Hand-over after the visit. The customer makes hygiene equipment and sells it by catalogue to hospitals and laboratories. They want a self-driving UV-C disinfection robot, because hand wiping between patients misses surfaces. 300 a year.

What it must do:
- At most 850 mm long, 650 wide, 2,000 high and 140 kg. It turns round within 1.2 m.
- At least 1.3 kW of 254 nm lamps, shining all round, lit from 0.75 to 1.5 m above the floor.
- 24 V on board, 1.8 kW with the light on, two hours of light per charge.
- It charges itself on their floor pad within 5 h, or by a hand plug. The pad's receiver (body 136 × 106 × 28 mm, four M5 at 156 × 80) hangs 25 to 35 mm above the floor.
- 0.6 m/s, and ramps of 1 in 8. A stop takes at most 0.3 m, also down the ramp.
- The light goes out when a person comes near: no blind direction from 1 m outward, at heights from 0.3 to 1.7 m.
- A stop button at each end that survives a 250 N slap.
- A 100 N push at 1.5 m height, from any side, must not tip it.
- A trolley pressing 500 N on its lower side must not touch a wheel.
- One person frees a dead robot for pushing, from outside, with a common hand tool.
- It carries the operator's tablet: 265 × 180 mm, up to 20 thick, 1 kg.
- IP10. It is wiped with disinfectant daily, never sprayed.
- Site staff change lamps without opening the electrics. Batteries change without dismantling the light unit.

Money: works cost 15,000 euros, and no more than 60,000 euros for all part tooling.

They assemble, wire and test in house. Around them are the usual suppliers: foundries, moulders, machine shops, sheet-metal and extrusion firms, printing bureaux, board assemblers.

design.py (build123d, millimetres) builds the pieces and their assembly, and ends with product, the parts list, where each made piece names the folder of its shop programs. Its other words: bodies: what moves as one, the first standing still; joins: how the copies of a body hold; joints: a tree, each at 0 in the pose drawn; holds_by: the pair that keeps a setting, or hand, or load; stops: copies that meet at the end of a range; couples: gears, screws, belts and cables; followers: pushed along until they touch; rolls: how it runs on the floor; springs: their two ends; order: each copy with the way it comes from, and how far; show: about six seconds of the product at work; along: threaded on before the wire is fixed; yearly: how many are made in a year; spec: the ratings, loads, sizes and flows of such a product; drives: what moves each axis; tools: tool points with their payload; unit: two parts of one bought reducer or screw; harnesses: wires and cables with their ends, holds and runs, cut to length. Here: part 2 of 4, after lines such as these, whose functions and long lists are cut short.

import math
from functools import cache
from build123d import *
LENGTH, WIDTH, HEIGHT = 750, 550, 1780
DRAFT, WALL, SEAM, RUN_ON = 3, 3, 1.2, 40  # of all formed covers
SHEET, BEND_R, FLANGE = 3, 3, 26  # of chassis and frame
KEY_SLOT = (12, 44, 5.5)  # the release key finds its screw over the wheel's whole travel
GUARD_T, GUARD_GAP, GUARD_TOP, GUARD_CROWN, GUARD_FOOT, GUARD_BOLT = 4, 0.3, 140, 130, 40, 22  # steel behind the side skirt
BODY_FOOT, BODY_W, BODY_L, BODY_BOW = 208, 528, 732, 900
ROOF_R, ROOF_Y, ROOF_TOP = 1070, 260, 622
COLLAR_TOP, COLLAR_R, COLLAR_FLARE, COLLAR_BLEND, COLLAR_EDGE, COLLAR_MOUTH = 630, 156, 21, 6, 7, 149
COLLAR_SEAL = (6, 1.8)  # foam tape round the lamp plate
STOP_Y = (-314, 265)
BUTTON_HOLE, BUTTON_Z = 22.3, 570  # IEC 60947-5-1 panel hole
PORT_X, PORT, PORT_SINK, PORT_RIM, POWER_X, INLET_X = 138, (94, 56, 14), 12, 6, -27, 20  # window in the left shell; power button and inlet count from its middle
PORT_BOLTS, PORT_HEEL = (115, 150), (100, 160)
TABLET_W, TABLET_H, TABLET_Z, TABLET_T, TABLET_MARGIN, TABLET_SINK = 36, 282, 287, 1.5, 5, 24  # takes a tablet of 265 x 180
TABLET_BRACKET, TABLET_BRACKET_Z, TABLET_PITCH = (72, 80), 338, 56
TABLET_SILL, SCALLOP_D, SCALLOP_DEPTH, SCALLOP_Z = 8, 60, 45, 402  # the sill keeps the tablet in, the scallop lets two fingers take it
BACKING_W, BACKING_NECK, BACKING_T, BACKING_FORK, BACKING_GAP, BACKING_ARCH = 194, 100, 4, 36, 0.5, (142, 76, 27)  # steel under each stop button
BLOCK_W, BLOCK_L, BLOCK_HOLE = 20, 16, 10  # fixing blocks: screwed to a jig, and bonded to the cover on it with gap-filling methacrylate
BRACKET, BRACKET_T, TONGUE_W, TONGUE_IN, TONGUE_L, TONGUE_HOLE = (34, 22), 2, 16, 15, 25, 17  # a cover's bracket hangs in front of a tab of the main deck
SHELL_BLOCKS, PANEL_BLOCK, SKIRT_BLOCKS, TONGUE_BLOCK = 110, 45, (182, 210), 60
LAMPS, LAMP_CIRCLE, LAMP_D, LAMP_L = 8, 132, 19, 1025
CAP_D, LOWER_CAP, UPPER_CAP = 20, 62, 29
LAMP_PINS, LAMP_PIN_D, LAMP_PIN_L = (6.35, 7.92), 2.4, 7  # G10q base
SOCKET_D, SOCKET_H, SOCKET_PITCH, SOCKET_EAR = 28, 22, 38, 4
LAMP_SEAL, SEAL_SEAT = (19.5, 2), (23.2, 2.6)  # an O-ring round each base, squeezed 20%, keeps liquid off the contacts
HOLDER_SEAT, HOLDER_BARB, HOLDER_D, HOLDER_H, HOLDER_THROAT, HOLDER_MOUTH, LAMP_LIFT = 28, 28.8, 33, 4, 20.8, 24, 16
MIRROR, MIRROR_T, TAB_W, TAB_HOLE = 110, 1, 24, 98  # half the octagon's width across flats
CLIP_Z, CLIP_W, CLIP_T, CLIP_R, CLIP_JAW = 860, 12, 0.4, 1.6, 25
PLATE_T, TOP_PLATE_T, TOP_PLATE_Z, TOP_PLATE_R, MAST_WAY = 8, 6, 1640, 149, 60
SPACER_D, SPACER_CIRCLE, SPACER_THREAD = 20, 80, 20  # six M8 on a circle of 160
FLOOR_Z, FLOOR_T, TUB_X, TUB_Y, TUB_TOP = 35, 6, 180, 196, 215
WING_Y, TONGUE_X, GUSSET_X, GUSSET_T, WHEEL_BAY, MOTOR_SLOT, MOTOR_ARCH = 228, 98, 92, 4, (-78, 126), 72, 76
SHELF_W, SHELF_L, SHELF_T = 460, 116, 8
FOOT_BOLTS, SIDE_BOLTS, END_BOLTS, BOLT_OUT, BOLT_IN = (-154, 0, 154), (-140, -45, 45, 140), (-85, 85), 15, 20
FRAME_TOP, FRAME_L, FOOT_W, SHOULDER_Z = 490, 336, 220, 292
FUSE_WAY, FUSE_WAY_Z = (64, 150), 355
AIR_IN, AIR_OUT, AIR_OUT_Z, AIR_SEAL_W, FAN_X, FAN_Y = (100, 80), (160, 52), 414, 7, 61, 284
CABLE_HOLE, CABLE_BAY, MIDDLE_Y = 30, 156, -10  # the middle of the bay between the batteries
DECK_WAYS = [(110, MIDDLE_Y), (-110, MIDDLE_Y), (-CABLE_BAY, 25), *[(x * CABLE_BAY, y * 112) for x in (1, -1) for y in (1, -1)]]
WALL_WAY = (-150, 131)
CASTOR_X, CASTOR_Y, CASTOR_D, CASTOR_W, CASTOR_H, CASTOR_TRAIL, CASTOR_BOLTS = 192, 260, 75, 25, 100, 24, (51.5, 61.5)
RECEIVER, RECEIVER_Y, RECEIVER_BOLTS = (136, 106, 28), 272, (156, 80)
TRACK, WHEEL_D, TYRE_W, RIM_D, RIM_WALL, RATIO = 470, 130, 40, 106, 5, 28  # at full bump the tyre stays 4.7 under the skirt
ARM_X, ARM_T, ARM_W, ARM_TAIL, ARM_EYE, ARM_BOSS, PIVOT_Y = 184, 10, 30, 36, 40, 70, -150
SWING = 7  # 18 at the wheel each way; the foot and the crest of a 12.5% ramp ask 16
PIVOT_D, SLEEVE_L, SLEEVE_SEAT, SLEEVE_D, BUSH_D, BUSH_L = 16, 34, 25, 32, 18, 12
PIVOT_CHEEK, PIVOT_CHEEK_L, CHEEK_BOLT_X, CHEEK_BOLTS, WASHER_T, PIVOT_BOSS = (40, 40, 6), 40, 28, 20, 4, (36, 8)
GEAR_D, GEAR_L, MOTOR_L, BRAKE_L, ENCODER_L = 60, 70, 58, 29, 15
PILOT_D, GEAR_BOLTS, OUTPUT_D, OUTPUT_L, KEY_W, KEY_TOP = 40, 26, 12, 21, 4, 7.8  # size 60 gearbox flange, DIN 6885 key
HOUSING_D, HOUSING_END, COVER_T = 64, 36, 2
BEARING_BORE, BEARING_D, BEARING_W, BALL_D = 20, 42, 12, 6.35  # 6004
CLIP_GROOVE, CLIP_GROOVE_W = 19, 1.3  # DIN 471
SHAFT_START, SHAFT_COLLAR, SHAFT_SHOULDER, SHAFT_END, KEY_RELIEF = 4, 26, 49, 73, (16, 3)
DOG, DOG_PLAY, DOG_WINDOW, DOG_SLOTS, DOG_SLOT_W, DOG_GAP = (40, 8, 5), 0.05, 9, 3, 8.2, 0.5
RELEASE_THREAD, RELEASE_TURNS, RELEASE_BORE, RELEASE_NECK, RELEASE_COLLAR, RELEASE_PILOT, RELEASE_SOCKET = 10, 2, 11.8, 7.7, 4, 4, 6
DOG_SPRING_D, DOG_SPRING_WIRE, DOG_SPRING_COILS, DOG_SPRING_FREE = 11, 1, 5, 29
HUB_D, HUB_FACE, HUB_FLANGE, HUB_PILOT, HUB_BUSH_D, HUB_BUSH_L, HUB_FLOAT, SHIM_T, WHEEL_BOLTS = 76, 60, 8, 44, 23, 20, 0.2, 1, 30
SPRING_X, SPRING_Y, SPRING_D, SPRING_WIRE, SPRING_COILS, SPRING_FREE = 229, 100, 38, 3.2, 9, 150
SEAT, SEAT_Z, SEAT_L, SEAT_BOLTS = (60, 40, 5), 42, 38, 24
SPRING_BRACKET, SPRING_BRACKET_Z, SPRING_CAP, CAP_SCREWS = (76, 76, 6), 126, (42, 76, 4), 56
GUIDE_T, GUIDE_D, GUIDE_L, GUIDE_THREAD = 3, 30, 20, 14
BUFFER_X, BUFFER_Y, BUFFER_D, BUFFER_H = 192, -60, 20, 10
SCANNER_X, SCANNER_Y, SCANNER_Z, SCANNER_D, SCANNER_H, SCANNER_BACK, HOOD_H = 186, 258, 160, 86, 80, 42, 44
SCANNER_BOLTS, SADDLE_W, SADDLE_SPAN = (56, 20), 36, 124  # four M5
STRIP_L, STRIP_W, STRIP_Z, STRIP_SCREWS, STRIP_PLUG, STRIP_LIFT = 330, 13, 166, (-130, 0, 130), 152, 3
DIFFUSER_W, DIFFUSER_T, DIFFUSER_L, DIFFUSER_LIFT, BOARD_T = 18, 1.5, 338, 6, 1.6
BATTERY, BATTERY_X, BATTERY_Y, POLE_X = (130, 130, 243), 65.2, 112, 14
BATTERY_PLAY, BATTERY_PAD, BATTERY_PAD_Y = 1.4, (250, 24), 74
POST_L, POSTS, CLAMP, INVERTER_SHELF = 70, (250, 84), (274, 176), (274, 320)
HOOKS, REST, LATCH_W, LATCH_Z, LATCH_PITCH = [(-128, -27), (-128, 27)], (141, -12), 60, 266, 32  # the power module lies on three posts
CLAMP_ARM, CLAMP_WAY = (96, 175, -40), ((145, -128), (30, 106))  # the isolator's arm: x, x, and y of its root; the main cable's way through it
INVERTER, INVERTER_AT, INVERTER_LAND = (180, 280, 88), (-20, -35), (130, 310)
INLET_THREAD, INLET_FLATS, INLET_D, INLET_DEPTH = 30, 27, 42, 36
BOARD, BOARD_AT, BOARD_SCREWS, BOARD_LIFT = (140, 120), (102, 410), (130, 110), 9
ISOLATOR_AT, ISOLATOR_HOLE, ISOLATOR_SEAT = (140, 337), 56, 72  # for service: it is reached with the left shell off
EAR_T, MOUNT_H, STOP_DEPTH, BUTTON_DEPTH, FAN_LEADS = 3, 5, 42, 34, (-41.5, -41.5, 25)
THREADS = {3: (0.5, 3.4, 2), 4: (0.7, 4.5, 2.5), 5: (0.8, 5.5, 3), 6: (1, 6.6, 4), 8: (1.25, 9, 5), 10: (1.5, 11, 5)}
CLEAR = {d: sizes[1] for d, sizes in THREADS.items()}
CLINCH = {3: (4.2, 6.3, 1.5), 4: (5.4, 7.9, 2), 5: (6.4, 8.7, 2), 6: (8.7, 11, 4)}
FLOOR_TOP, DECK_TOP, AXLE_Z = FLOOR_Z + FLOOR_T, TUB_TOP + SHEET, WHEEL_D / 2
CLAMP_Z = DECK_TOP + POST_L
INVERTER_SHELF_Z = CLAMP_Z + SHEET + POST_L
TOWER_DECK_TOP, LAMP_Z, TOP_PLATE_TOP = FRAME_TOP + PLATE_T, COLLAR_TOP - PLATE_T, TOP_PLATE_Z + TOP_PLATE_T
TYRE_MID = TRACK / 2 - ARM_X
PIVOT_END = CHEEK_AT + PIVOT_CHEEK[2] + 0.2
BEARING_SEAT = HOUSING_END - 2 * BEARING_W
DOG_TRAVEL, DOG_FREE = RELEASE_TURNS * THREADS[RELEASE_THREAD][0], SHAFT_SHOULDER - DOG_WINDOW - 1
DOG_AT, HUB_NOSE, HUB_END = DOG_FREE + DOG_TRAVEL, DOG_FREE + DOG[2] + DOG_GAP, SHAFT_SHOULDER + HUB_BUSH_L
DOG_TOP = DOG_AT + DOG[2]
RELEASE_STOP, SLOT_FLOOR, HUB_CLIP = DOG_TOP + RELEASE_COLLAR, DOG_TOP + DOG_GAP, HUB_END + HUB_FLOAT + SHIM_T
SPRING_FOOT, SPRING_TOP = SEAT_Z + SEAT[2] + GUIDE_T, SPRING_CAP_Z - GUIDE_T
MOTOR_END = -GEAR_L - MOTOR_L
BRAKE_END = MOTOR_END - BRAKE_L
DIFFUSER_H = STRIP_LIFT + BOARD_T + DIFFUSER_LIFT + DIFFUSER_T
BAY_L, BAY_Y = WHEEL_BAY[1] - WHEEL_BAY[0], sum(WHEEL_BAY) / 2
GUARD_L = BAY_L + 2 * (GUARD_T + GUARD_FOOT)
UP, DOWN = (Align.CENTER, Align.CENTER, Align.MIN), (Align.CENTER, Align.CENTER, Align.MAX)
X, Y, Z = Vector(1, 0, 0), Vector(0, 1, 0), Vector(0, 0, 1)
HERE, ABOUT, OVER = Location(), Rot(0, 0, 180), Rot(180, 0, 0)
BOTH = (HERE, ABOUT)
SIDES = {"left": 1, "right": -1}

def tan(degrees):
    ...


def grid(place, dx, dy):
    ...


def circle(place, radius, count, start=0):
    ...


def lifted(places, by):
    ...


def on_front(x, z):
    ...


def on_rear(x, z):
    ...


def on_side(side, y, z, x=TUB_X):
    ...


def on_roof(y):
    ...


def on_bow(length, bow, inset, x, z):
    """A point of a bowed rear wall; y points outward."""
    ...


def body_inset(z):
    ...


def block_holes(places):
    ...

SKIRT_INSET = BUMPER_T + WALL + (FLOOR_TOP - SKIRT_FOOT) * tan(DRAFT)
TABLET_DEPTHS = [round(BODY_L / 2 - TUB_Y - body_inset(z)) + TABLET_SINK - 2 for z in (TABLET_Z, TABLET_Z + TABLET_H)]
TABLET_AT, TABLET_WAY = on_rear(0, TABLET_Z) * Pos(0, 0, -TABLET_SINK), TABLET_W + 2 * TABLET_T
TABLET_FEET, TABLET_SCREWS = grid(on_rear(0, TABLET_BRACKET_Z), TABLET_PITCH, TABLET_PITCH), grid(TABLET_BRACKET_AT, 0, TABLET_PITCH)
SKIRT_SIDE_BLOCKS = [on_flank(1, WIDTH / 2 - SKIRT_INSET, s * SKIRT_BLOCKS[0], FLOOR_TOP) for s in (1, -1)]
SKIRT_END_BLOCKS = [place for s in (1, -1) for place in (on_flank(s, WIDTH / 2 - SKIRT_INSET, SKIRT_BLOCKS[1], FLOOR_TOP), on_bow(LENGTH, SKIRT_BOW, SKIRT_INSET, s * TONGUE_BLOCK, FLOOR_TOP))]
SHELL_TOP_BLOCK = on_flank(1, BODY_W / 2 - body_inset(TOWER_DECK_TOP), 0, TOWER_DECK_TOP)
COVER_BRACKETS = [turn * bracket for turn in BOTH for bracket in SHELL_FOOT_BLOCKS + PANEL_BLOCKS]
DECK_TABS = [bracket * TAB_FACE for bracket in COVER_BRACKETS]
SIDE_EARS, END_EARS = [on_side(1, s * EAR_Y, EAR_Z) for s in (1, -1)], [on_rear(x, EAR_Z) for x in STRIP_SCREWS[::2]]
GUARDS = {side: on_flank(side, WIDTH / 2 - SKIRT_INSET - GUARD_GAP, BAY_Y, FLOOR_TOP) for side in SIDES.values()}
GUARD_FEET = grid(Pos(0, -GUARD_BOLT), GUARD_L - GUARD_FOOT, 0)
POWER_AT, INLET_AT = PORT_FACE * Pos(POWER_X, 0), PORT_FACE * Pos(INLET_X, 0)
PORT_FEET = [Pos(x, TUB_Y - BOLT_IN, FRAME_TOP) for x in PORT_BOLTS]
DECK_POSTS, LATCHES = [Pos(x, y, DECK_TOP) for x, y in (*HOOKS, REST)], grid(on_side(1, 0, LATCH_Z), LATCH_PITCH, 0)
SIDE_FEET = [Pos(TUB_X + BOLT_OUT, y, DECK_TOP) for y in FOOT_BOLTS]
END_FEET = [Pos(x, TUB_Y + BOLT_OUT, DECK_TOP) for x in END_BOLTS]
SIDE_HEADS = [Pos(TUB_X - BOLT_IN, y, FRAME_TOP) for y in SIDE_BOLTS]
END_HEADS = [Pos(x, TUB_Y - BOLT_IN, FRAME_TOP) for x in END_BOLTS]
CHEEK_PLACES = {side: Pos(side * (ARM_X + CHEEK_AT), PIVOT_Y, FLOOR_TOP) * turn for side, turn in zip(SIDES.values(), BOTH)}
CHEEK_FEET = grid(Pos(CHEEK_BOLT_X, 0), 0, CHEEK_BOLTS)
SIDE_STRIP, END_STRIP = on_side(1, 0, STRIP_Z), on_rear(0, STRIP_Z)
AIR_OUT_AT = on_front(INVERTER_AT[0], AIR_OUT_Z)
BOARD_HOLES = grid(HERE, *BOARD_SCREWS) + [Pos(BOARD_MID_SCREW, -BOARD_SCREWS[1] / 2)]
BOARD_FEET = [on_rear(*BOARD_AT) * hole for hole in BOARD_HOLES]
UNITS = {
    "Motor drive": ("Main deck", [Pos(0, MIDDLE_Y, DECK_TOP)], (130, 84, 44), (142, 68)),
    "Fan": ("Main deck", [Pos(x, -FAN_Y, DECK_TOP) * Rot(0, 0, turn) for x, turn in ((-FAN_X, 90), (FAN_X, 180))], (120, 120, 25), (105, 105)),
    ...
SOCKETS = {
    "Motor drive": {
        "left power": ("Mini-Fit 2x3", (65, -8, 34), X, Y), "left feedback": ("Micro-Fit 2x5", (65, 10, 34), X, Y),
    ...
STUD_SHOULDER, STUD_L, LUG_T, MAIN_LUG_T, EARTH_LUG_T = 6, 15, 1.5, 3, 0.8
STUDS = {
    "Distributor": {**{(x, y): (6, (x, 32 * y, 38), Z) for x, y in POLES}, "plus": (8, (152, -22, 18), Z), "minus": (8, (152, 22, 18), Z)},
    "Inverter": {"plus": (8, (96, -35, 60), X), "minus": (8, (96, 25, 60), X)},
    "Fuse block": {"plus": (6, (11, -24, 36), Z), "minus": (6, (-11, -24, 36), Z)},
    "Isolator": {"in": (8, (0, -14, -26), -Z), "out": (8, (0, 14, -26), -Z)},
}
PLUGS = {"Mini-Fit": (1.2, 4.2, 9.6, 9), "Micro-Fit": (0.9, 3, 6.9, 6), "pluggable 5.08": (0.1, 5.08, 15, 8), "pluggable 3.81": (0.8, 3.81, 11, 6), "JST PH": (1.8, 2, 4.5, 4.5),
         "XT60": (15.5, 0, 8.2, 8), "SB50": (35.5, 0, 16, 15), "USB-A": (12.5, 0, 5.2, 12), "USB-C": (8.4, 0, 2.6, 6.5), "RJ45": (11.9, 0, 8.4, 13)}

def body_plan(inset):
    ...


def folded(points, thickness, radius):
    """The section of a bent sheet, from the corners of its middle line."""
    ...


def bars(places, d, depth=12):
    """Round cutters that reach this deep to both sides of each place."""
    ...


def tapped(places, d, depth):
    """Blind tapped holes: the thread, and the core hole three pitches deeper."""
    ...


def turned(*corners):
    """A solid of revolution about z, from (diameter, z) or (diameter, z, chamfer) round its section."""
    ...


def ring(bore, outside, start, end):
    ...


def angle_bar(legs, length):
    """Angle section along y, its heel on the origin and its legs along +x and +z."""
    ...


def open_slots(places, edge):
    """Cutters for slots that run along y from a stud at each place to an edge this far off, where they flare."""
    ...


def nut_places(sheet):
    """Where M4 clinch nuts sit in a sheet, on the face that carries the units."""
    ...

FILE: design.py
def make_lamp_clip():
    """Two vee jaws that close 0.35 past the tube."""
    reach, neck = LAMP_CIRCLE - MIRROR, 10
    widest = (LAMP_D / 2 - 0.35 + CLIP_T / 2) / math.cos(math.radians(CLIP_JAW))
    stem, mouth = widest - neck * tan(CLIP_JAW), widest - 6.5 * tan(CLIP_JAW)
    jaw = [(stem, CLIP_T / 2), (stem, reach - neck), (widest, reach), (mouth, reach + 6.5), (mouth + 3 * tan(CLIP_JAW), reach + 9.5)]
    with BuildPart() as clip:
        with BuildSketch(Plane.XZ):
            add(folded([(-x, z) for x, z in jaw[::-1]] + jaw, CLIP_T, CLIP_R))
        extrude(amount=CLIP_W / 2, both=True)
        add(bars([HERE], CLEAR[3], 2), mode=Mode.SUBTRACT)
    return clip.part


def make_lamp_holder():
    """Snaps into the upper plate round the lamp's top cap. It is open and flared, so that with the head on a lamp lifts out of its socket, swings out and is drawn down."""
    seat, under, nose = HOLDER_SEAT - 0.2, -TOP_PLATE_T - 0.2, -TOP_PLATE_T - 3
    return turned((HOLDER_MOUTH, nose), (seat - 1, nose), (HOLDER_BARB, under - 0.8), (HOLDER_BARB, under), (seat, under), (seat, 0), (HOLDER_D, 0), (HOLDER_D, HOLDER_H, 0.5), (HOLDER_THROAT, HOLDER_H), (HOLDER_THROAT, -3))


# ---------------------------------------------------------------- chassis and frame


def floor_plate(end):
    """The floor ahead of the motors (-1) or behind them (1)."""
    with BuildPart() as floor:
        with BuildSketch(Plane.XY.offset(FLOOR_Z)):
            Rectangle(2 * (WIDTH / 2 - SKIRT_INSET - 2), 2 * WING_Y)
            RectangleRounded(2 * TONGUE_X, LENGTH - 2 * SKIRT_INSET - 6, 25)
            with GridLocations(2 * CASTOR_X, 2 * CASTOR_Y, 2, 2):
                Circle(CASTOR_TRAIL + CASTOR_D / 2 + 3, mode=Mode.SUBTRACT)
            for side in SIDES.values():
                with Locations((side * (TUB_X + 52), BAY_Y)):
                    RectangleRounded(100, BAY_L, 2, mode=Mode.SUBTRACT)
            with Locations((0, BUFFER_Y - BUFFER_D / 2)):  # lands for the droop buffers
                RectangleRounded(2 * BUFFER_X + BUFFER_D + 6, 2 * BUFFER_D + 6, 5)
            with Locations((0, end * (LENGTH + MOTOR_SLOT) / 2)):
                Rectangle(WIDTH, LENGTH, mode=Mode.INTERSECT)
            with Locations((0, RECEIVER_Y)):
                RectangleRounded(RECEIVER[0] + 2, RECEIVER[1] + 2, 6, mode=Mode.SUBTRACT)
        extrude(amount=FLOOR_T)
        add(bars(grid(Pos(0, RECEIVER_Y, FLOOR_Z), *RECEIVER_BOLTS), 5), mode=Mode.SUBTRACT)
        add(bars(grid(Pos(0, BUFFER_Y, FLOOR_Z), 2 * BUFFER_X, 0), 6), mode=Mode.SUBTRACT)
        add(bars([cheek * foot for cheek in CHEEK_PLACES.values() for foot in CHEEK_FEET], 8), mode=Mode.SUBTRACT)
        add(bars([guard * foot for guard in GUARDS.values() for foot in GUARD_FEET], 8), mode=Mode.SUBTRACT)
        flanks, tongue = ([Pos(hole.position) for hole in block_holes(SKIRT_END_BLOCKS[k::2])] for k in (0, 1))
        for studs, edge in ((block_holes(SKIRT_SIDE_BLOCKS) + tongue, BLOCK_HOLE - 2), (flanks, WING_Y - SKIRT_BLOCKS[1])):
            add(open_slots([turn * stud for turn in BOTH for stud in studs], edge), mode=Mode.SUBTRACT)
    return floor.part


def make_front_floor():
    return floor_plate(-1)


def make_rear_floor():
    return floor_plate(1)


def tub_wall(plane, face, length, feet, strip, ears):
    """A wall of the tub with its top flange turned out, and the holes for a light strip and a skirt."""
    with BuildPart() as wall:
        with BuildSketch(plane):
            add(folded([(face - SHEET / 2, FLOOR_TOP), (face - SHEET / 2, TUB_TOP - SHEET / 2), (face + FLANGE, TUB_TOP - SHEET / 2)], SHEET, BEND_R))
        extrude(amount=length / 2, both=True)
        add(bars(feet, CLINCH[6][0]), mode=Mode.SUBTRACT)
        add(bars([strip * Pos(x, 0) for x in STRIP_SCREWS], 3), mode=Mode.SUBTRACT)
        add(bars([strip * Pos(STRIP_PLUG, 0)], 15), mode=Mode.SUBTRACT)
        add(bars(ears, 5), mode=Mode.SUBTRACT)
    return wall.part


def make_side_wall():
    with BuildPart() as wall:
        add(tub_wall(Plane.XZ, TUB_X, 2 * (TUB_Y - SHEET), SIDE_FEET, SIDE_STRIP, SIDE_EARS))
        with Locations(*grid(Pos(TUB_X, 0, TUB_TOP), 0, FRAME_L + 100)):  # the flange stops short of the scanners
            Box(100, 100, 18, mode=Mode.SUBTRACT)
        with BuildSketch(Plane.YZ):
            with Locations((0, FLOOR_TOP)):
                SlotCenterToCenter(2 * (AXLE_Z + 18 - FLOOR_TOP), MOTOR_ARCH, rotation=90)
            with Locations((PIVOT_Y, AXLE_Z), (-PIVOT_Y, AXLE_Z)):  # one wall serves both sides
                Circle(PIVOT_D / 2)
        extrude(amount=WIDTH, mode=Mode.SUBTRACT)
    return wall.part


def make_end_wall():
    with BuildPart() as wall:
        add(tub_wall(Plane.YZ, TUB_Y, 2 * TUB_X, END_FEET, END_STRIP, END_EARS))
        with Locations(*grid(Pos(0, TUB_Y, TUB_TOP), FOOT_W + 100, 0)):
            Box(100, 100, 18, mode=Mode.SUBTRACT)
        add(bars([on_rear(*WALL_WAY)], CABLE_HOLE), mode=Mode.SUBTRACT)
    return wall.part


def make_castor_shelf():
    with BuildPart() as shelf:
        with BuildSketch(Plane.XY.offset(CASTOR_H)):
            with Locations((0, TUB_Y + SHELF_L / 2)):
                RectangleRounded(SHELF_W, SHELF_L, 10)
                RectangleRounded(2 * GUSSET_X - 50, SHELF_L - 60, 15, mode=Mode.SUBTRACT)
            with Locations(*grid(Pos(0, CASTOR_Y), 2 * CASTOR_X, 0)):
                with GridLocations(*CASTOR_BOLTS, 2, 2):
                    Circle(8 / 2, mode=Mode.SUBTRACT)
        extrude(amount=SHELF_T)
    return shelf.part


def make_gusset():
    with BuildPart() as gusset:
        with BuildSketch() as outline:
            Rectangle(SHELF_L, CASTOR_H - FLOOR_TOP, align=Align.MIN)
            chamfer(outline.vertices().group_by(Axis.X)[0], 6)  # clear of the wall's seams
        extrude(amount=GUSSET_T)
    return gusset.part


def make_spring_bracket():
    """The spring drops through it at its free length; the bump buffer hangs under it."""
    with BuildPart() as bracket:
        with BuildSketch() as outline:
            Rectangle(*SPRING_BRACKET[:2], align=(Align.MIN, Align.CENTER))
            fillet(outline.vertices().group_by(Axis.X)[-1], 10)
            with Locations((BUFFER_X - TUB_X, 0)):
                Circle(6 / 2, mode=Mode.SUBTRACT)
            with Locations((SPRING_X - TUB_X, 0)):
                Circle(SPRING_D / 2 + 2, mode=Mode.SUBTRACT)
                with GridLocations(0, CAP_SCREWS, 1, 2):
                    Circle(6 / 2, mode=Mode.SUBTRACT)
        extrude(amount=SPRING_BRACKET[2])
    return bracket.part


def make_spring_cap():
    """With the arm on its droop buffer the free spring stands 41 proud: two long screws take their thread first, and then draw the cap down."""
    with BuildPart() as cap:
        with BuildSketch():
            RectangleRounded(*SPRING_CAP[:2], 10)
        extrude(amount=SPRING_CAP[2])
        Hole(CLEAR[5] / 2)
        with GridLocations(0, CAP_SCREWS, 1, 2):
            Hole(CLEAR[6] / 2)
    return cap.part


def make_pivot_cheek():
    """It carries the outer end of the pivot pin, so that the side wall takes shear only."""
    with BuildPart() as cheek:
        add(angle_bar(PIVOT_CHEEK, PIVOT_CHEEK_L))
        add(bars([on_side(1, 0, AXLE_Z - FLOOR_TOP, 0)], PIVOT_D), mode=Mode.SUBTRACT)
        add(bars(CHEEK_FEET, CLEAR[8]), mode=Mode.SUBTRACT)
    return cheek.part


def make_pivot_boss():
    """Welded inside the side wall, centred by a plug in the pivot hole: the pivot bolt is worked from outside alone."""
    with BuildPart() as boss:
        Cylinder(PIVOT_BOSS[0] / 2, PIVOT_BOSS[1], align=UP)
        Hole(8 / 2)
    return boss.part


GUARD_FACE = Plane((0, 0, 0), X, (0, -1, -tan(DRAFT)))


def make_wheel_guard():
    """It bridges the wheel bay close behind the skirt, and takes a knock into both floors. One guard serves both sides."""
    middle, knee, top, half, apron = GUARD_T / 2, 4 * GUARD_T, GUARD_TOP - FLOOR_TOP, GUARD_L / 2, BAY_L - 2 * GUARD_T
    with BuildPart() as guard:
        with BuildSketch(Plane.YZ):
            add(folded([(-GUARD_FOOT, middle), *[(-middle / math.cos(math.radians(DRAFT)) - z * tan(DRAFT), z) for z in (middle, 1.5 * knee)]], GUARD_T, GUARD_T))
        extrude(amount=half, both=True)
        Box(GUARD_L - 2 * GUARD_FOOT, 3 * GUARD_FOOT, 4 * knee, mode=Mode.SUBTRACT)
        with BuildSketch(GUARD_FACE) as plate:
            Polygon((-half, knee), (half, knee), (half, 2 * knee), (GUARD_CROWN / 2, top), (-GUARD_CROWN / 2, top), (-half, 2 * knee), align=None)
            fillet(plate.vertices().sort_by(Axis.Y)[2:], 10)
            with Locations((0, (knee - FLOOR_T) / 2)):
                Rectangle(apron, knee + FLOOR_T)
            with Locations(*grid(Pos(0, AXLE_Z - FLOOR_TOP), 2 * BAY_Y, 0)):
                RectangleRounded(KEY_SLOT[0] + 2, KEY_SLOT[1] + 1, KEY_SLOT[2], mode=Mode.SUBTRACT)
        extrude(amount=GUARD_T)
        add(bars(GUARD_FEET, CLEAR[8]), mode=Mode.SUBTRACT)
    return guard.part


def scanner_outline(play):
    with BuildSketch() as outline:
        Circle(SCANNER_D / 2 + play)
        split(bisect_by=Plane.XZ, keep=Keep.BOTTOM)
        Rectangle(SCANNER_D + 2 * play, SCANNER_BACK + play, align=(Align.CENTER, Align.MAX))
        fillet(outline.vertices().group_by(Axis.Y)[0], 5 + play)
    return outline.sketch


def make_main_deck():
    root = TONGUE_IN + SHEET + BEND_R + 0.5
    with BuildPart() as deck:
        with BuildSketch(Plane.XY.offset(TUB_TOP)):
            add(body_plan(body_inset(DECK_TOP) + 1.5))
            with Locations(*grid(Pos(0, MIDDLE_Y), 0, 2 * BATTERY_Y)):  # each opening locates two batteries
                RectangleRounded(2 * BATTERY_X + BATTERY[0] + BATTERY_PLAY, BATTERY[1] + BATTERY_PLAY, 6, mode=Mode.SUBTRACT)
            with Locations(*[turn * Pos(SCANNER_X, SCANNER_Y) * Rot(0, 0, -45) for turn in BOTH]):
                add(scanner_outline(1), mode=Mode.SUBTRACT)
            for name, inlets in (("Fan", [Pos(-FAN_X, FAN_Y)]), ("Speaker", [])):  # grilles that keep a finger out
                radius = UNITS[name][2][0] / 2 - 4
                for place in UNITS[name][1] + inlets:
                    for k in range(-int(radius / 11 - 0.4), int(radius / 11 - 0.4) + 1):
                        with Locations((place.position.X, place.position.Y + 11 * k)):
                            SlotOverall(2 * round(math.sqrt(radius**2 - (11 * k) ** 2)), 7, mode=Mode.SUBTRACT)
            with Locations(*DECK_WAYS):
                Circle(CABLE_HOLE / 2, mode=Mode.SUBTRACT)
            with Locations(*lifted(COVER_BRACKETS, -DECK_TOP)):
                Rectangle(TONGUE_W, 2 * root, mode=Mode.SUBTRACT)
                with GridLocations(TONGUE_W + SHEET, 0, 2, 1):  # bend reliefs
                    SlotOverall(2 * (root + SHEET), SHEET, rotation=90, mode=Mode.SUBTRACT)
        extrude(amount=SHEET)
        with BuildSketch(*[Plane(bracket * Plane.YZ.location) for bracket in COVER_BRACKETS]):  # tabs for the covers
            add(folded([(-root, -SHEET / 2), (-TONGUE_IN - SHEET / 2, -SHEET / 2), (-TONGUE_IN - SHEET / 2, -TONGUE_L)], SHEET, BEND_R))
        extrude(amount=TONGUE_W / 2, both=True)
        add(bars(DECK_TABS, CLINCH[5][0]), mode=Mode.SUBTRACT)
        add(bars(DECK_POSTS, CLINCH[6][0]), mode=Mode.SUBTRACT)
        add(bars([turn * foot for turn in BOTH for foot in SIDE_FEET + END_FEET], CLEAR[6]), mode=Mode.SUBTRACT)
        add(bars(nut_places("Main deck"), CLINCH[4][0]), mode=Mode.SUBTRACT)
    return deck.part


def make_battery_clamp():
    """The floor of the power module. Its right edge slides under two studs, its left is screwed to the side frame, and an arm carries the isolator."""
    middle, (x0, x1, root), (x, z) = CLAMP_Z + SHEET / 2, CLAMP_ARM, ISOLATOR_AT
    tip = SHEET + BEND_R + 2 - TUB_Y
    with BuildPart() as clamp:
        with BuildSketch(Plane.XY.offset(CLAMP_Z)):
            RectangleRounded(*CLAMP, 8)
            Polygon((x0, root), (x0, tip), (x1, tip), (x1, root), align=None)
            with Locations(CLAMP_WAY[0]):
                RectangleRounded(*CLAMP_WAY[1], 8, mode=Mode.SUBTRACT)
            with GridLocations(*POSTS, 2, 2):
                Circle(6 / 2, mode=Mode.SUBTRACT)
        extrude(amount=SHEET)
        with BuildSketch(Plane.YZ.offset(x1)):
            add(folded([(tip, middle), (SHEET / 2 - TUB_Y, middle), (SHEET / 2 - TUB_Y, z + ISOLATOR_SEAT / 2)], SHEET, BEND_R))
        extrude(amount=-ISOLATOR_SEAT)
        with BuildSketch(Plane.XZ):
            add(folded([(CLAMP[0] / 2, middle), (TUB_X - 1.5 * SHEET, middle), (TUB_X - 1.5 * SHEET, LATCH_Z - 11)], SHEET, BEND_R))
        extrude(amount=LATCH_W / 2, both=True)
        add(open_slots([Pos(*hook, middle) * Rot(0, 0, 90) for hook in HOOKS], CLAMP[0] / 2 + HOOKS[0][0]), mode=Mode.SUBTRACT)
        add(bars([on_front(x, z)], ISOLATOR_HOLE), mode=Mode.SUBTRACT)
        add(bars(LATCHES, CLINCH[6][0]), mode=Mode.SUBTRACT)
        add(bars(nut_places("Battery clamp"), CLINCH[4][0]), mode=Mode.SUBTRACT)
    return clamp.part


def make_inverter_shelf():
    with BuildPart() as shelf:
        with BuildSketch(Plane.XY.offset(INVERTER_SHELF_Z)):
            RectangleRounded(*INVERTER_SHELF, 8)
            with Locations(INVERTER_AT):
                RectangleRounded(*INVERTER_LAND, 8)
            with GridLocations(*POSTS, 2, 2):
                Circle(CLEAR[6] / 2, mode=Mode.SUBTRACT)
        extrude(amount=SHEET)
        add(bars(nut_places("Inverter shelf"), CLINCH[4][0]), mode=Mode.SUBTRACT)
    return shelf.part


def upright(plane, face, length, feet, heads):
    """A Z section between the decks: its foot is turned out and its head in."""
    web, low, high = face - SHEET / 2, DECK_TOP + SHEET / 2, FRAME_TOP - SHEET / 2
    with BuildPart() as sheet:
        with BuildSketch(plane):
            add(folded([(face + FLANGE, low), (web, low), (web, high), (face - BOLT_IN - 11, high)], SHEET, BEND_R + 1))
        extrude(amount=length / 2, both=True)
        add(bars(feet, CLEAR[6]), mode=Mode.SUBTRACT)
        add(bars(heads, CLINCH[6][0]), mode=Mode.SUBTRACT)
    return sheet.part


def opening(place, width, height, corner=10):
    """A cutter for an opening in a sheet."""
    with BuildPart() as cutter:
        with BuildSketch(Plane(place)):
            RectangleRounded(width, height, corner)
        extrude(amount=2 * FLANGE, both=True)
    return cutter.part


def make_side_frame():
    """A hand reaches fuses and plugs through its window. The left one is the door: it draws off sideways with its ballasts, while the tower stands on the other three walls.
    The power module is then unplugged, on its right through the other frame's window, and drawn out in one piece, and each battery lifts out of the tub and follows it."""
    with BuildPart() as frame:
        add(upright(Plane.XZ, TUB_X, FRAME_L - 10, SIDE_FEET, SIDE_HEADS))
        add(opening(on_side(1, 0, FUSE_WAY_Z), *FUSE_WAY), mode=Mode.SUBTRACT)
        add(bars(LATCHES, CLEAR[6]), mode=Mode.SUBTRACT)
        add(bars(nut_places("Side frame"), CLINCH[4][0]), mode=Mode.SUBTRACT)
    return frame.part


def bulkhead(name, turn):
    with BuildPart() as sheet:
        with Locations(turn):
            add(upright(Plane.YZ, TUB_Y, 2 * TUB_X, END_FEET, END_HEADS))
        with BuildSketch(Plane.XZ):  # cable ways at both lower corners
            with Locations(*grid(Pos(0, SHOULDER_Z - 50), FOOT_W + 100, 0)):
                RectangleRounded(100, 100, 12)
        extrude(amount=LENGTH, both=True, mode=Mode.SUBTRACT)
        add(bars(nut_places(name), CLINCH[4][0]), mode=Mode.SUBTRACT)
    return sheet.part


def make_front_bulkhead():
    with BuildPart() as sheet:
        add(bulkhead("Front bulkhead", ABOUT))
        add(opening(on_front(*ISOLATOR_AT) * Pos(12, -12), ISOLATOR_SEAT + 30, ISOLATOR_SEAT + 30, 3), mode=Mode.SUBTRACT)  # the isolator slides in from the left
        add(opening(AIR_OUT_AT, *AIR_OUT), mode=Mode.SUBTRACT)
    return sheet.part


def make_rear_bulkhead():
    with BuildPart() as sheet:
        add(bulkhead("Rear bulkhead", HERE))
        add(bars(BOARD_FEET, CLINCH[3][0]), mode=Mode.SUBTRACT)
        add(opening(on_rear(*BOARD_AT), *AIR_IN), mode=Mode.SUBTRACT)
        add(opening(on_rear(0, TABLET_Z + TABLET_H / 2), TABLET_WAY, TABLET_H + 2, 3), mode=Mode.SUBTRACT)
        add(bars(TABLET_FEET, CLEAR[4]), mode=Mode.SUBTRACT)
        add(bars(PORT_FEET, CLINCH[6][0]), mode=Mode.SUBTRACT)
    return sheet.part


def make_tower_deck():
    pin = block_holes([SHELL_TOP_BLOCK])[0].position.X
    with BuildPart() as deck:
        with BuildSketch(Plane.XY.offset(FRAME_TOP)):
            RectangleRounded(2 * TUB_X, 2 * TUB_Y, 15)
            RectangleRounded(2 * pin + 16, 30, 6)  # wings for the pins of the side shells
            with Locations((0, TUB_Y)):
                RectangleRounded(TABLET_WAY + 2, 2 * TABLET_SINK + 6, 4, mode=Mode.SUBTRACT)
            with PolarLocations(SPACER_CIRCLE, 6):
                Circle(CLEAR[8] / 2, mode=Mode.SUBTRACT)
            with GridLocations(2 * pin, 0, 2, 1):
                Circle(CLEAR[5] / 2, mode=Mode.SUBTRACT)
        extrude(amount=PLATE_T)
        add(bars([turn * head for turn in BOTH for head in SIDE_HEADS + END_HEADS] + PORT_FEET, CLEAR[6]), mode=Mode.SUBTRACT)
    return deck.part


def under_roof(y):
    """The middle of a backing plate that lies just under the roof here."""
    return y, ROOF_TOP - ROOF_R + math.sqrt((ROOF_R - WALL - BACKING_GAP - BACKING_T / 2) ** 2 - (y - ROOF_Y) ** 2)


BACKING_FOOT = TOWER_DECK_TOP + BACKING_T / 2
FRONT_BACKING = [(-160, BACKING_FOOT), (-224, BACKING_FOOT), under_roof(STOP_Y[0] - 20)]
REAR_BACKING = [(160, BACKING_FOOT), (TUB_Y - SHEET, BACKING_FOOT), under_roof(TUB_Y - SHEET), under_roof(STOP_Y[1] + 25)]


def backing_face(path):
    """The underside of a backing's last leg; y runs toward the tail."""
    a, b = (Vector(0, *corner) for corner in sorted(path[-2:]))
    return Plane(a, X, X.cross(b - a)).offset(-BACKING_T / 2)


def stop_backing(path, stop_y, shoulder):
    """It takes a blow on the stop button into the tower deck: a fork round the button, which lies between the seam seals from its shoulder on."""
    face = backing_face(path)
    with BuildPart() as backing:
        with BuildSketch(Plane.YZ):
            add(folded(path, BACKING_T, BACKING_T))
        extrude(amount=BACKING_W / 2, both=True)
        with BuildSketch(face):
            with Locations((0, face.to_local_coords(on_roof(stop_y).position).Y + math.copysign(BACKING_FORK, stop_y))):
                SlotCenterToCenter(2 * BACKING_FORK, BACKING_FORK, rotation=90)
        extrude(amount=BACKING_T, mode=Mode.SUBTRACT)
        with Locations(*grid(shoulder.location, BACKING_NECK + BACKING_W, 0)):
            Box(BACKING_W, LENGTH, LENGTH, align=UP, mode=Mode.SUBTRACT)
        add(bars([turn * head for turn in BOTH for head in lifted(END_HEADS, PLATE_T)], CLEAR[6]), mode=Mode.SUBTRACT)
    return backing.part


def make_front_backing():
    return stop_backing(FRONT_BACKING, STOP_Y[0], Plane((0, -TUB_Y, BACKING_FOOT), X, -Y))


def make_rear_backing():
    width, height, lintel = BACKING_ARCH
    with BuildPart() as backing:
        add(stop_backing(REAR_BACKING, STOP_Y[1], Plane.XY.offset(BACKING_FOOT + height + lintel)))
        with BuildSketch(Plane((0, *REAR_BACKING[1]), X, Y)):  # over the tablet pocket and the head's cables
            RectangleRounded(width, 2 * height, 10)
        extrude(amount=60, both=True, mode=Mode.SUBTRACT)
    return backing.part

def make_socket_bracket():
    """It carries power button and charging inlet on the frame, so that no wire goes to the left shell. Two flats keep the inlet from turning."""
    foot = on_bow(BODY_L, BODY_BOW, (BUTTON_Z - BODY_FOOT) * tan(DRAFT), PORT_X, BUTTON_Z)
    back, low = (PORT_SINK + BACKING_T / 2) / math.cos(math.radians(DRAFT)), BACKING_FOOT - BUTTON_Z
    with BuildPart() as bracket:
        with BuildSketch(Plane(foot * Plane.YZ.location)):
            add(folded([(-TUB_Y, low), *[(-back - z * tan(DRAFT), z) for z in (low, PORT[1] / 2 + PORT_RIM)]], BACKING_T, BACKING_T))
        extrude(amount=PORT[0] / 2 + PORT_RIM, both=True)
        with Locations((0, PORT_HEEL[1], BUTTON_Z)):
            Box(WIDTH, LENGTH, LENGTH, align=(Align.MIN, Align.MAX, Align.CENTER), mode=Mode.SUBTRACT)
        with BuildSketch(Plane.XY.offset(TOWER_DECK_TOP)):  # clear of the rear backing and the buttons' leads
            RectangleRounded(2 * PORT_HEEL[0], 2 * (STOP_Y[1] + 35), 10)
        extrude(amount=BACKING_T, mode=Mode.SUBTRACT)
        with BuildSketch(Plane(INLET_AT)):
            Circle(INLET_THREAD / 2 + 0.2)
            Rectangle(INLET_FLATS + 0.4, INLET_D, mode=Mode.INTERSECT)
        extrude(amount=-BACKING_T, mode=Mode.SUBTRACT)
        add(bars([POWER_AT], BUTTON_HOLE), mode=Mode.SUBTRACT)
        add(bars(lifted(PORT_FEET, PLATE_T), CLEAR[6]), mode=Mode.SUBTRACT)
    return bracket.part


def make_scanner_saddle():
    leg, foot = SCANNER_D / 2 + 5, DECK_TOP - SCANNER_Z - SCANNER_H + SHEET / 2
    half = [(leg, SHEET / 2), (leg, foot), (SADDLE_SPAN / 2 + 7, foot)]
    with BuildPart() as saddle:
        with BuildSketch(Plane.XZ):
            add(folded([(-x, z) for x, z in half[::-1]] + half, SHEET, BEND_R))
        extrude(amount=SADDLE_W / 2, both=True)
        with GridLocations(*SCANNER_BOLTS, 2, 2):
            Hole(CLEAR[5] / 2)
        with GridLocations(SADDLE_SPAN, 0, 2, 1):
            Hole(CLEAR[4] / 2)
    return saddle.part


def tablet_wall(side, foot):
    """A side of the pocket behind the slot of the rear panel. Its mouth leans with the panel, and its foot is turned in."""
    x, margin = side * (TABLET_W - TABLET_T) / 2, TABLET_MARGIN
    with BuildPart() as wall:
        with BuildSketch(Plane.YZ.offset(x)):
            Polygon((margin, 2 * margin), (TABLET_H - margin, 2 * margin), (TABLET_H - margin, TABLET_DEPTHS[1]), (margin, TABLET_DEPTHS[0]), align=None)
            with Locations((SCALLOP_Z - TABLET_Z, TABLET_DEPTHS[0])):
                SlotOverall(2 * SCALLOP_DEPTH, SCALLOP_D, rotation=90, mode=Mode.SUBTRACT)
        extrude(amount=TABLET_T / 2, both=True)
        with BuildSketch(Plane.XZ.offset(-TABLET_H / 2)):
            add(folded([(-10 * side, foot + TABLET_T / 2), (x, foot + TABLET_T / 2), (x, 2 * margin)], TABLET_T, TABLET_T))
        extrude(amount=TABLET_H / 2 - margin, both=True)
        add(bars([TABLET_AT.inverse() * screw for screw in TABLET_SCREWS], CLEAR[4]), mode=Mode.SUBTRACT)
    return wall.part


def make_tablet_tray():
    x = (TABLET_W - TABLET_T) / 2
    with BuildPart() as tray:
        add(tablet_wall(-1, 0))
        for edge, way, depth in zip((0, TABLET_H), (1, -1), TABLET_DEPTHS):  # floor and roof
            y = edge + way * TABLET_T / 2
            with BuildSketch(Plane.XY.offset(2 * TABLET_MARGIN)):
                add(folded([(x - TABLET_T, y), (-x, y), (-x, edge + way * TABLET_MARGIN)], TABLET_T, TABLET_T))
            extrude(amount=depth - 2 * TABLET_MARGIN)
    return tray.part


def make_tablet_cheek():
    return tablet_wall(1, TABLET_T)


def make_tablet_bracket():
    """It bridges the slot of the rear bulkhead from inside, and carries the pocket."""
    leg, flange = (TABLET_WAY + TABLET_T) / 2, TABLET_SINK - SHEET - TABLET_T / 2
    half = [(leg, -TABLET_T / 2), (leg, flange), (TABLET_BRACKET[0] / 2, flange)]
    with BuildPart() as bracket:
        with BuildSketch(Plane.XZ):
            add(folded([(-x, z) for x, z in half[::-1]] + half, TABLET_T, TABLET_T))
        extrude(amount=TABLET_BRACKET[1] / 2, both=True)
        with GridLocations(TABLET_PITCH / 2, TABLET_PITCH, 3, 2):
            Hole(CLINCH[4][0] / 2)
    return bracket.part


def make_diffuser():
    width, depth, wall = DIFFUSER_W, DIFFUSER_H, DIFFUSER_T
    with BuildPart() as diffuser:
        with BuildSketch(Plane.YZ):
            RectangleRounded(width, 2 * depth, 4)
            RectangleRounded(width - 2 * wall, 2 * (depth - wall), 4 - wall, mode=Mode.SUBTRACT)
            Rectangle(width, depth, align=(Align.CENTER, Align.MIN), mode=Mode.INTERSECT)
        extrude(amount=DIFFUSER_L / 2, both=True)
        with Locations(*[(x, 0) for x in STRIP_SCREWS]):
            Hole(CLEAR[3] / 2)
    return diffuser.part


def make_light_strip():
    with BuildPart() as board:
        Box(STRIP_L, STRIP_W, BOARD_T, align=UP)
        with Locations(*[(x, 0) for x in STRIP_SCREWS]):
            Hole(3.2 / 2)
    return board.part


def make_interface_board():
    with BuildPart() as board:
        Box(*BOARD, BOARD_T, align=UP)
        with Locations(*BOARD_HOLES):
            Hole(3.2 / 2)
    return board.part


# ---------------------------------------------------------------- drive


def make_swing_arm():
    """The same plate serves both sides; x runs from the pivot past the axle to the spring. Each leg lands flat on its buffer."""
    droop, bump = FLOOR_TOP + BUFFER_H - AXLE_Z, SPRING_BRACKET_Z - BUFFER_H - AXLE_Z
    with BuildPart() as arm:
        with BuildSketch() as outline:
            with Locations((PIVOT_Y, 0)):
                Circle(ARM_EYE / 2)
            with Locations(Pos(PIVOT_Y, 0) * Rot(0, 0, SWING) * Pos(0, droop)):
                Rectangle(-PIVOT_Y, ARM_W, align=Align.MIN)
            with Locations(Pos(PIVOT_Y, 0) * Rot(0, 0, -SWING) * Pos(-PIVOT_Y, bump)):
                Rectangle(SPRING_Y + SEAT_L / 2 + 1, ARM_TAIL, align=(Align.MIN, Align.MAX))
            Circle(ARM_BOSS / 2)
            fillet(outline.vertices().sort_by(Axis.X)[:-2], 10)
            fillet(outline.vertices().sort_by(Axis.X)[-2:], 6)
        extrude(amount=ARM_T)
        Hole(PILOT_D / 2)
        with PolarLocations(GEAR_BOLTS, 4, 45):
            Hole(CLEAR[5] / 2)
        with Locations((PIVOT_Y, 0)):
            Hole(SLEEVE_SEAT / 2)
        with Locations(*grid(Pos(SPRING_Y, 0), SEAT_BOLTS, 0)):
            Hole(5 / 2)
    return arm.part


def make_pivot_pin():
    wall, end, journal = TUB_X - ARM_X, PIVOT_END, PIVOT_D - 0.08
    return turned((CLEAR[8], wall - 2.5), (journal, wall - 2.5, 0.5), (journal, wall), (36, wall, 0.3), (36, -1, 0.3), (journal, -1), (journal, end, 0.5), (CLEAR[8], end))


def make_pivot_sleeve():
    seat = SLEEVE_SEAT + 0.06  # pressed into the arm
    return turned((BUSH_D, 0, 0.5), (seat, 0, 0.5), (seat, ARM_T), (SLEEVE_D, ARM_T, 0.3), (SLEEVE_D, SLEEVE_L, 0.5), (BUSH_D, SLEEVE_L, 0.5))


def make_bearing_housing():
    spigot, lip = PILOT_D - 0.03, BEARING_D - 7
    with BuildPart() as housing:
        add(turned((lip, ARM_T - 4), (spigot, ARM_T - 4, 0.5), (spigot, ARM_T), (HOUSING_D, ARM_T, 0.5), (HOUSING_D, HOUSING_END, 0.5), (BEARING_D, HOUSING_END, 0.5), (BEARING_D, BEARING_SEAT), (lip, BEARING_SEAT)))
        with PolarLocations(GEAR_BOLTS, 4, 45):
            Hole(CLEAR[5] / 2)
    return housing.part


def make_bearing_cover():
    with BuildPart() as cover:
        Cylinder(HOUSING_D / 2, COVER_T, align=UP)
        Hole((BEARING_D - 7) / 2)
        with PolarLocations(GEAR_BOLTS, 4, 45):
            Hole(CLEAR[5] / 2)
    return cover.part


def make_wheel_shaft():
    """Hollow: gearbox shaft, dog spring and release screw lie in its bore, and the dog in a window across its collar. The keyway ends in a relief groove."""
    seat, journal, groove = BEARING_BORE + 0.01, BEARING_BORE - 0.05, BEARING_SEAT - CLIP_GROOVE_W
    relief, relief_end, clip_end = KEY_RELIEF[0], OUTPUT_L + KEY_RELIEF[1], HUB_CLIP + CLIP_GROOVE_W
    with BuildPart() as shaft:
        add(turned(
            (OUTPUT_D, SHAFT_START), (seat, SHAFT_START, 0.5), (seat, groove), (CLIP_GROOVE, groove), (CLIP_GROOVE, BEARING_SEAT), (seat, BEARING_SEAT),
            (seat, HOUSING_END), (SHAFT_COLLAR, HOUSING_END), (SHAFT_COLLAR, SHAFT_SHOULDER, 0.3), (journal, SHAFT_SHOULDER),
            (journal, HUB_CLIP), (CLIP_GROOVE, HUB_CLIP), (CLIP_GROOVE, clip_end), (journal, clip_end), (journal, SHAFT_END, 0.5),
            (RELEASE_THREAD, SHAFT_END), (RELEASE_THREAD, RELEASE_STOP), (RELEASE_BORE, RELEASE_STOP), (RELEASE_BORE, relief_end), (relief, relief_end), (relief, OUTPUT_L), (OUTPUT_D, OUTPUT_L)))
        with Locations((0, 0, SHAFT_START)):
            Box(KEY_TOP, KEY_W, OUTPUT_L - SHAFT_START, align=(Align.MIN, Align.CENTER, Align.MIN), mode=Mode.SUBTRACT)
        with Locations((0, 0, DOG_FREE)):
            Box(*DOG[:2], DOG_WINDOW, align=UP, mode=Mode.SUBTRACT)
    return shaft.part


def make_dog():
    """A bar of key steel. Its spring holds it in the hub's slots, so a slack release screw leaves the wheel driven and braked."""
    with BuildPart() as dog:
        with Locations((0, -DOG_PLAY / 2)):
            Box(DOG[0], DOG[1] - DOG_PLAY, DOG[2], align=UP)
        Hole(RELEASE_PILOT / 2)
    return dog.part


def make_dog_spring():
    return ring(DOG_SPRING_D - 2 * DOG_SPRING_WIRE, DOG_SPRING_D, 0, DOG_AT - OUTPUT_L)


def make_release_screw():
    """Four half turns inward push the dog out of the hub, onto the floor of its window. The collar keeps the screw captive, and the pilot centres the dog."""
    (pitch, _, key), pilot, collar = THREADS[RELEASE_THREAD], RELEASE_PILOT - 0.2, RELEASE_BORE - 0.2
    tip, neck_end = DOG_FREE + DOG[2] + 0.1, RELEASE_STOP + 2 * pitch
    with BuildPart() as screw:
        add(turned((0, tip), (pilot, tip, 0.3), (pilot, DOG_TOP), (collar, DOG_TOP, 0.3), (collar, RELEASE_STOP), (RELEASE_NECK, RELEASE_STOP), (RELEASE_NECK, neck_end), (RELEASE_THREAD, neck_end), (RELEASE_THREAD, SHAFT_END, 1), (0, SHAFT_END)))
        with Locations((0, 0, SHAFT_END)):
            Hole(key / 2, RELEASE_SOCKET + 2)
        with BuildSketch(Plane.XY.offset(SHAFT_END)):
            RegularPolygon(key / 2, 6, major_radius=False)
        extrude(amount=-RELEASE_SOCKET, mode=Mode.SUBTRACT)
    return screw.part


def make_wheel_hub():
    """It runs on a bush under the tyre, between the shaft's collar and a circlip; the dog drives it by the slots in its nose."""
    back, pilot, recess = HUB_FACE - HUB_FLANGE, HUB_PILOT - 0.05, SHAFT_COLLAR + 0.6
    with BuildPart() as hub:
        add(turned((recess, HUB_NOSE), (HUB_PILOT, HUB_NOSE, 0.5), (HUB_PILOT, back), (HUB_D, back, 0.5), (HUB_D, HUB_FACE, 0.5), (pilot, HUB_FACE), (pilot, HUB_END, 1),
                   (HUB_BUSH_D, HUB_END, 0.5), (HUB_BUSH_D, SHAFT_SHOULDER), (recess, SHAFT_SHOULDER)))
        with Locations(*circle(Pos(0, 0, SLOT_FLOOR), 0, DOG_SLOTS)):
            Box(HUB_D, DOG_SLOT_W, DOG[2], align=DOWN, mode=Mode.SUBTRACT)
        add(bars(circle(Pos(0, 0, HUB_FACE), WHEEL_BOLTS, 5, 18), 6), mode=Mode.SUBTRACT)
    return hub.part


def make_wheel_rim():
    """Dished, so that the heads of its screws lie within the tyre."""
    inner, outer, web, hollow = TYRE_MID - TYRE_W / 2, TYRE_MID + TYRE_W / 2, HUB_FACE + RIM_WALL, RIM_D - 2 * RIM_WALL
    with BuildPart() as rim:
        add(turned((hollow, inner, 0.5), (RIM_D, inner), (RIM_D, outer), (hollow, outer, 0.5), (hollow, web, 2), (HUB_PILOT, web), (HUB_PILOT, HUB_FACE, 0.8), (hollow, HUB_FACE, 3)))
        add(bars(circle(Pos(0, 0, HUB_FACE), WHEEL_BOLTS, 5, 18), CLEAR[6]), mode=Mode.SUBTRACT)
    return rim.part


def make_tyre():
    with BuildPart() as tyre:
        with Locations((0, 0, TYRE_MID)):
            Cylinder(WHEEL_D / 2, TYRE_W)
        fillet(tyre.edges().filter_by(GeomType.CIRCLE), 5)
        Hole(RIM_D / 2)
    return tyre.part


def make_spring_seat():
    with BuildPart() as seat:
        add(angle_bar(SEAT, SEAT_L))
        add(bars([Pos(SPRING_X - ARM_X - ARM_T, 0), *grid(on_side(1, 0, AXLE_Z - SEAT_Z, 0), SEAT_BOLTS, 0)], CLEAR[5]), mode=Mode.SUBTRACT)
    return seat.part


def make_spring_guide():
    with BuildPart() as guide:
        add(turned((0, 0), (SPRING_D, 0), (SPRING_D, GUIDE_T), (GUIDE_D, GUIDE_T), (GUIDE_D, GUIDE_L, 3), (0, GUIDE_L)))
        add(tapped([OVER], 5, GUIDE_THREAD), mode=Mode.SUBTRACT)
    return guide.part


def make_spring():
    return ring(SPRING_D - 2 * SPRING_WIRE, SPRING_D, 0, SPRING_TOP - SPRING_FOOT)


# ---------------------------------------------------------------- bought units; the teeth of the gearbox are left out


def make_gearbox_case():
    with BuildPart() as case:
        add(turned((17.1, 3), (PILOT_D - 0.02, 3, 0.5), (PILOT_D - 0.02, 0), (GEAR_D, 0, 1), (GEAR_D, -GEAR_L, 1), (20, -GEAR_L), (20, 12 - GEAR_L), (48, 12 - GEAR_L), (48, -18), (17.1, -18)))
        add(bars(circle(HERE, GEAR_BOLTS, 4, 45), 5), mode=Mode.SUBTRACT)
    return case.part


def make_gearbox_output():
    """Both planet stages on their carriers, and the keyed output shaft."""
    with BuildPart() as output:
        add(turned((0, OUTPUT_L), (OUTPUT_D - 0.02, OUTPUT_L, 0.5), (OUTPUT_D - 0.02, 3), (17, 3), (17, -18.2), (44, -18.2), (44, -24), (0, -24)))
        with Locations((0, 0, OUTPUT_L - 8)):
            Box(KEY_TOP - 0.3, KEY_W - 0.02, 14, align=(Align.MIN, Align.CENTER, Align.CENTER))
        with Locations((0, 0, -38)):
            Cylinder(22, 5, align=DOWN)
        with Locations((0, 0, -24), (0, 0, -43)):
            with PolarLocations(14, 3):
                Cylinder(9.4, 14, align=DOWN)
    return output.part


def make_motor_stator():
    with BuildPart() as stator:
        add(turned((8.1, -GEAR_L), (GEAR_D, -GEAR_L, 1), (GEAR_D, MOTOR_END, 2), (8.1, MOTOR_END), (8.1, MOTOR_END + 10), (29, MOTOR_END + 10), (29, -GEAR_L - 10), (8.1, -GEAR_L - 10)))
        with Locations((0, GEAR_D / 2, MOTOR_END + 16)):
            Box(26, 24, 16)  # lead outlet
    return stator.part


def make_motor_rotor():
    tail, sun = BRAKE_END - 10, -43.5
    return turned((0, sun), (8, sun), (8, -GEAR_L - 10.2), (28, -GEAR_L - 10.2), (28, MOTOR_END + 10.2), (8, MOTOR_END + 10.2), (8, tail), (0, tail))


def make_brake_body():
    return turned((44, MOTOR_END), (56, MOTOR_END), (56, BRAKE_END, 0.5), (15, BRAKE_END), (15, MOTOR_END - 5.4), (44, MOTOR_END - 5.4))


def make_brake_disc():
    return turned((8, MOTOR_END - 0.2), (40, MOTOR_END - 0.2), (40, MOTOR_END - 5.2), (14, MOTOR_END - 5.2), (14, MOTOR_END - 10), (8, MOTOR_END - 10))


def make_encoder_case():
    return turned((34, BRAKE_END), (40, BRAKE_END), (40, BRAKE_END - ENCODER_L, 2), (0, BRAKE_END - ENCODER_L), (0, BRAKE_END - 12), (34, BRAKE_END - 12))


def make_encoder_disc():
    return turned((8, BRAKE_END - 2), (13, BRAKE_END - 2), (13, BRAKE_END - 8), (30, BRAKE_END - 8), (30, BRAKE_END - 9), (8, BRAKE_END - 9))


def ball_track(play):
    return Pos(0, 0, BEARING_W / 2) * Torus((BEARING_BORE + BEARING_D) / 4, BALL_D / 2 + play, mode=Mode.PRIVATE)


def make_bearing_inner():
    with BuildPart() as inner:
        add(ring(BEARING_BORE, 27, 0, BEARING_W))
        add(ball_track(0.03), mode=Mode.SUBTRACT)
    return inner.part


def make_bearing_outer():
    with BuildPart() as outer:
        add(ring(27.1, BEARING_D, 0, BEARING_W))
        add(ball_track(0))  # balls and cage as one ring
    return outer.part


def make_circlip():
    with BuildPart() as circlip:
        add(ring(CLIP_GROOVE, 25, -1.2, 0))
        Box(20, 3, 4, align=(Align.MIN, Align.CENTER, Align.CENTER), mode=Mode.SUBTRACT)
    return circlip.part


def make_pivot_bush():
    return turned((PIVOT_D, 1), (24, 1), (24, 0), (BUSH_D, 0), (BUSH_D, 1 - BUSH_L), (PIVOT_D, 1 - BUSH_L))


def make_hub_bush():
    return ring(BEARING_BORE, HUB_BUSH_D, SHAFT_SHOULDER, HUB_END)


def make_hub_shim():
    return ring(BEARING_BORE, 28, 0, SHIM_T)


def make_buffer():
    return turned((0, -6), (6, -6), (6, 0), (BUFFER_D, 0), (BUFFER_D, BUFFER_H, 2), (0, BUFFER_H))


def make_castor_plate():
    with BuildPart() as plate:
        with BuildSketch():
            RectangleRounded(67, 77, 6)
            with GridLocations(*CASTOR_BOLTS, 2, 2):
                Circle(4.2, mode=Mode.SUBTRACT)
        extrude(amount=-2.5)
        add(turned((0, -2.5), (36, -2.5), (46, -6.9), (10, -6.9), (10, -14.2), (15, -14.2), (10, -16.5), (0, -16.5)))  # upper race and king pin
    return plate.part


def make_castor_fork():
    axle = CASTOR_D / 2 - CASTOR_H
    with BuildPart() as fork:
        with BuildSketch(Plane.YZ):
            Polygon((-25, -11.5), (-25, -20), (CASTOR_TRAIL - 7, axle - 7), (CASTOR_TRAIL + 10, axle + 2), (25, -11.5), align=None)
            with Locations((CASTOR_TRAIL, axle)):
                Circle(10.4)
        extrude(amount=18.5, both=True)
        with Locations((0, 0, -14)):
            Box(32, 2 * CASTOR_D, CASTOR_H, align=DOWN, mode=Mode.SUBTRACT)
        add(turned((0, -7), (46, -7), (50, -11.5), (0, -11.5)))  # lower race
        add(bars([HERE], 10.2, 20), mode=Mode.SUBTRACT)
        add(bars([on_side(1, CASTOR_TRAIL, axle, 0)], 8, 18.5))
    return fork.part


def make_castor_wheel():
    half = CASTOR_W / 2
    side = [(8.2, 15.8), (18, 15.8), (18, 5), (50, 5), (56, half), (CASTOR_D, half, 3)]
    return turned(*side, *[(d, -z, *edge) for d, z, *edge in side[::-1]])


def make_lamp_tube():
    return ring(LAMP_D - 3, LAMP_D, LOWER_CAP, LAMP_L - UPPER_CAP)


def make_lamp_base():
    with BuildPart() as base:
        add(turned((0, 0), (CAP_D, 0, 1), (CAP_D, LOWER_CAP), (0, LOWER_CAP)))
        with GridLocations(*LAMP_PINS, 2, 2):
            Cylinder(LAMP_PIN_D / 2, LAMP_PIN_L, align=DOWN)
    return base.part


def make_lamp_cap():
    return turned((0, LAMP_L - UPPER_CAP), (CAP_D, LAMP_L - UPPER_CAP), (CAP_D, LAMP_L, 1), (0, LAMP_L))


def make_lamp_socket():
    with BuildPart() as socket:
        Cylinder(SOCKET_D / 2, SOCKET_H, align=DOWN)
        with BuildSketch():
            SlotCenterToCenter(SOCKET_PITCH, 10, rotation=90)
        extrude(amount=-SOCKET_EAR)
        add(bars(grid(HERE, 0, SOCKET_PITCH), CLEAR[3]), mode=Mode.SUBTRACT)
        add(bars(grid(HERE, *LAMP_PINS), LAMP_PIN_D, LAMP_PIN_L + 1), mode=Mode.SUBTRACT)
        with GridLocations(*LAMP_PINS, 2, 2):  # lead-ins
            Cone(LAMP_PIN_D / 2, LAMP_PIN_D, 1.5, align=DOWN, mode=Mode.SUBTRACT)
    return socket.part


def make_lamp_seal():
    with BuildPart() as seal:
        Torus(sum(LAMP_SEAL) / 2, LAMP_SEAL[1] / 2)
    return seal.part


def make_collar_seal():
    """Drawn free; the covers squeeze it by a third."""
    edge, top = COLLAR_MOUTH - SEAM, PLATE_T - 0.5
    return ring(2 * edge, 2 * (edge + COLLAR_SEAL[1]), top - COLLAR_SEAL[0], top)


def mouths(name):
    """The pockets of a unit's sockets, round their contacts."""
    with BuildPart() as pockets:
        for plug, at, out, row in SOCKETS[name].values():
            base, pitch, height, depth = next(sizes for family, sizes in PLUGS.items() if plug.startswith(family))
            pins = int(plug.replace("x", " ").split()[-1]) if pitch else 0
            with Locations(Plane(at, row, out)):
                Box(base + pitch * pins + 0.4, height + 0.4, 2 * depth + 0.4)
                if plug.startswith(("XT", "SB")):
                    with GridLocations(base / 2, 0, 2, 1):
                        Cylinder(height / 4, 2 * depth, align=DOWN, mode=Mode.SUBTRACT)
                if plug == "RJ45":
                    with Locations((0, height / 2)):
                        Box(8.5, 3.6, 2 * depth, align=DOWN, mode=Mode.SUBTRACT)
    return pockets.part


def cased(name, fins=0):
    """A unit's case on a flange with four holes, with its sockets and cooling grooves."""
    (width, length, height), (dx, dy) = UNITS[name][2:]
    with BuildPart() as case:
        Box(width, length, height, align=UP)
        chamfer(case.edges().filter_by(Axis.Z), 2)
        Box(dx + 11, dy + 11, EAR_T, align=UP)
        with GridLocations(dx, dy, 2, 2):
            Hole(CLEAR[4] / 2)
        if fins:
            with Locations((0, 0, height)):
                with GridLocations(10, 0, fins, 1):
                    Box(5, length, 5, mode=Mode.SUBTRACT)
        add(mouths(name), mode=Mode.SUBTRACT)
    return case.part


def studs(name):
    """A unit's terminal studs, each on a shoulder."""
    with BuildPart() as posts:
        for d, at, axis in STUDS[name].values():
            with Locations(Plane(at, z_dir=axis)):
                Cylinder(d, STUD_SHOULDER, align=DOWN)
                Cylinder(d / 2, STUD_L, align=UP)
    return posts.part


def make_battery():
    with BuildPart() as battery:
        Box(*BATTERY, align=UP)
        fillet(battery.edges().filter_by(Axis.Z), 8)
        chamfer(battery.edges().group_by(Axis.Z)[0], 2)
        with Locations(*grid(Pos(0, 0, BATTERY[2] - 25), BATTERY[0], 0)):
            Box(16, 70, 20, mode=Mode.SUBTRACT)  # grips
        add(mouths("Battery"), mode=Mode.SUBTRACT)
    return battery.part
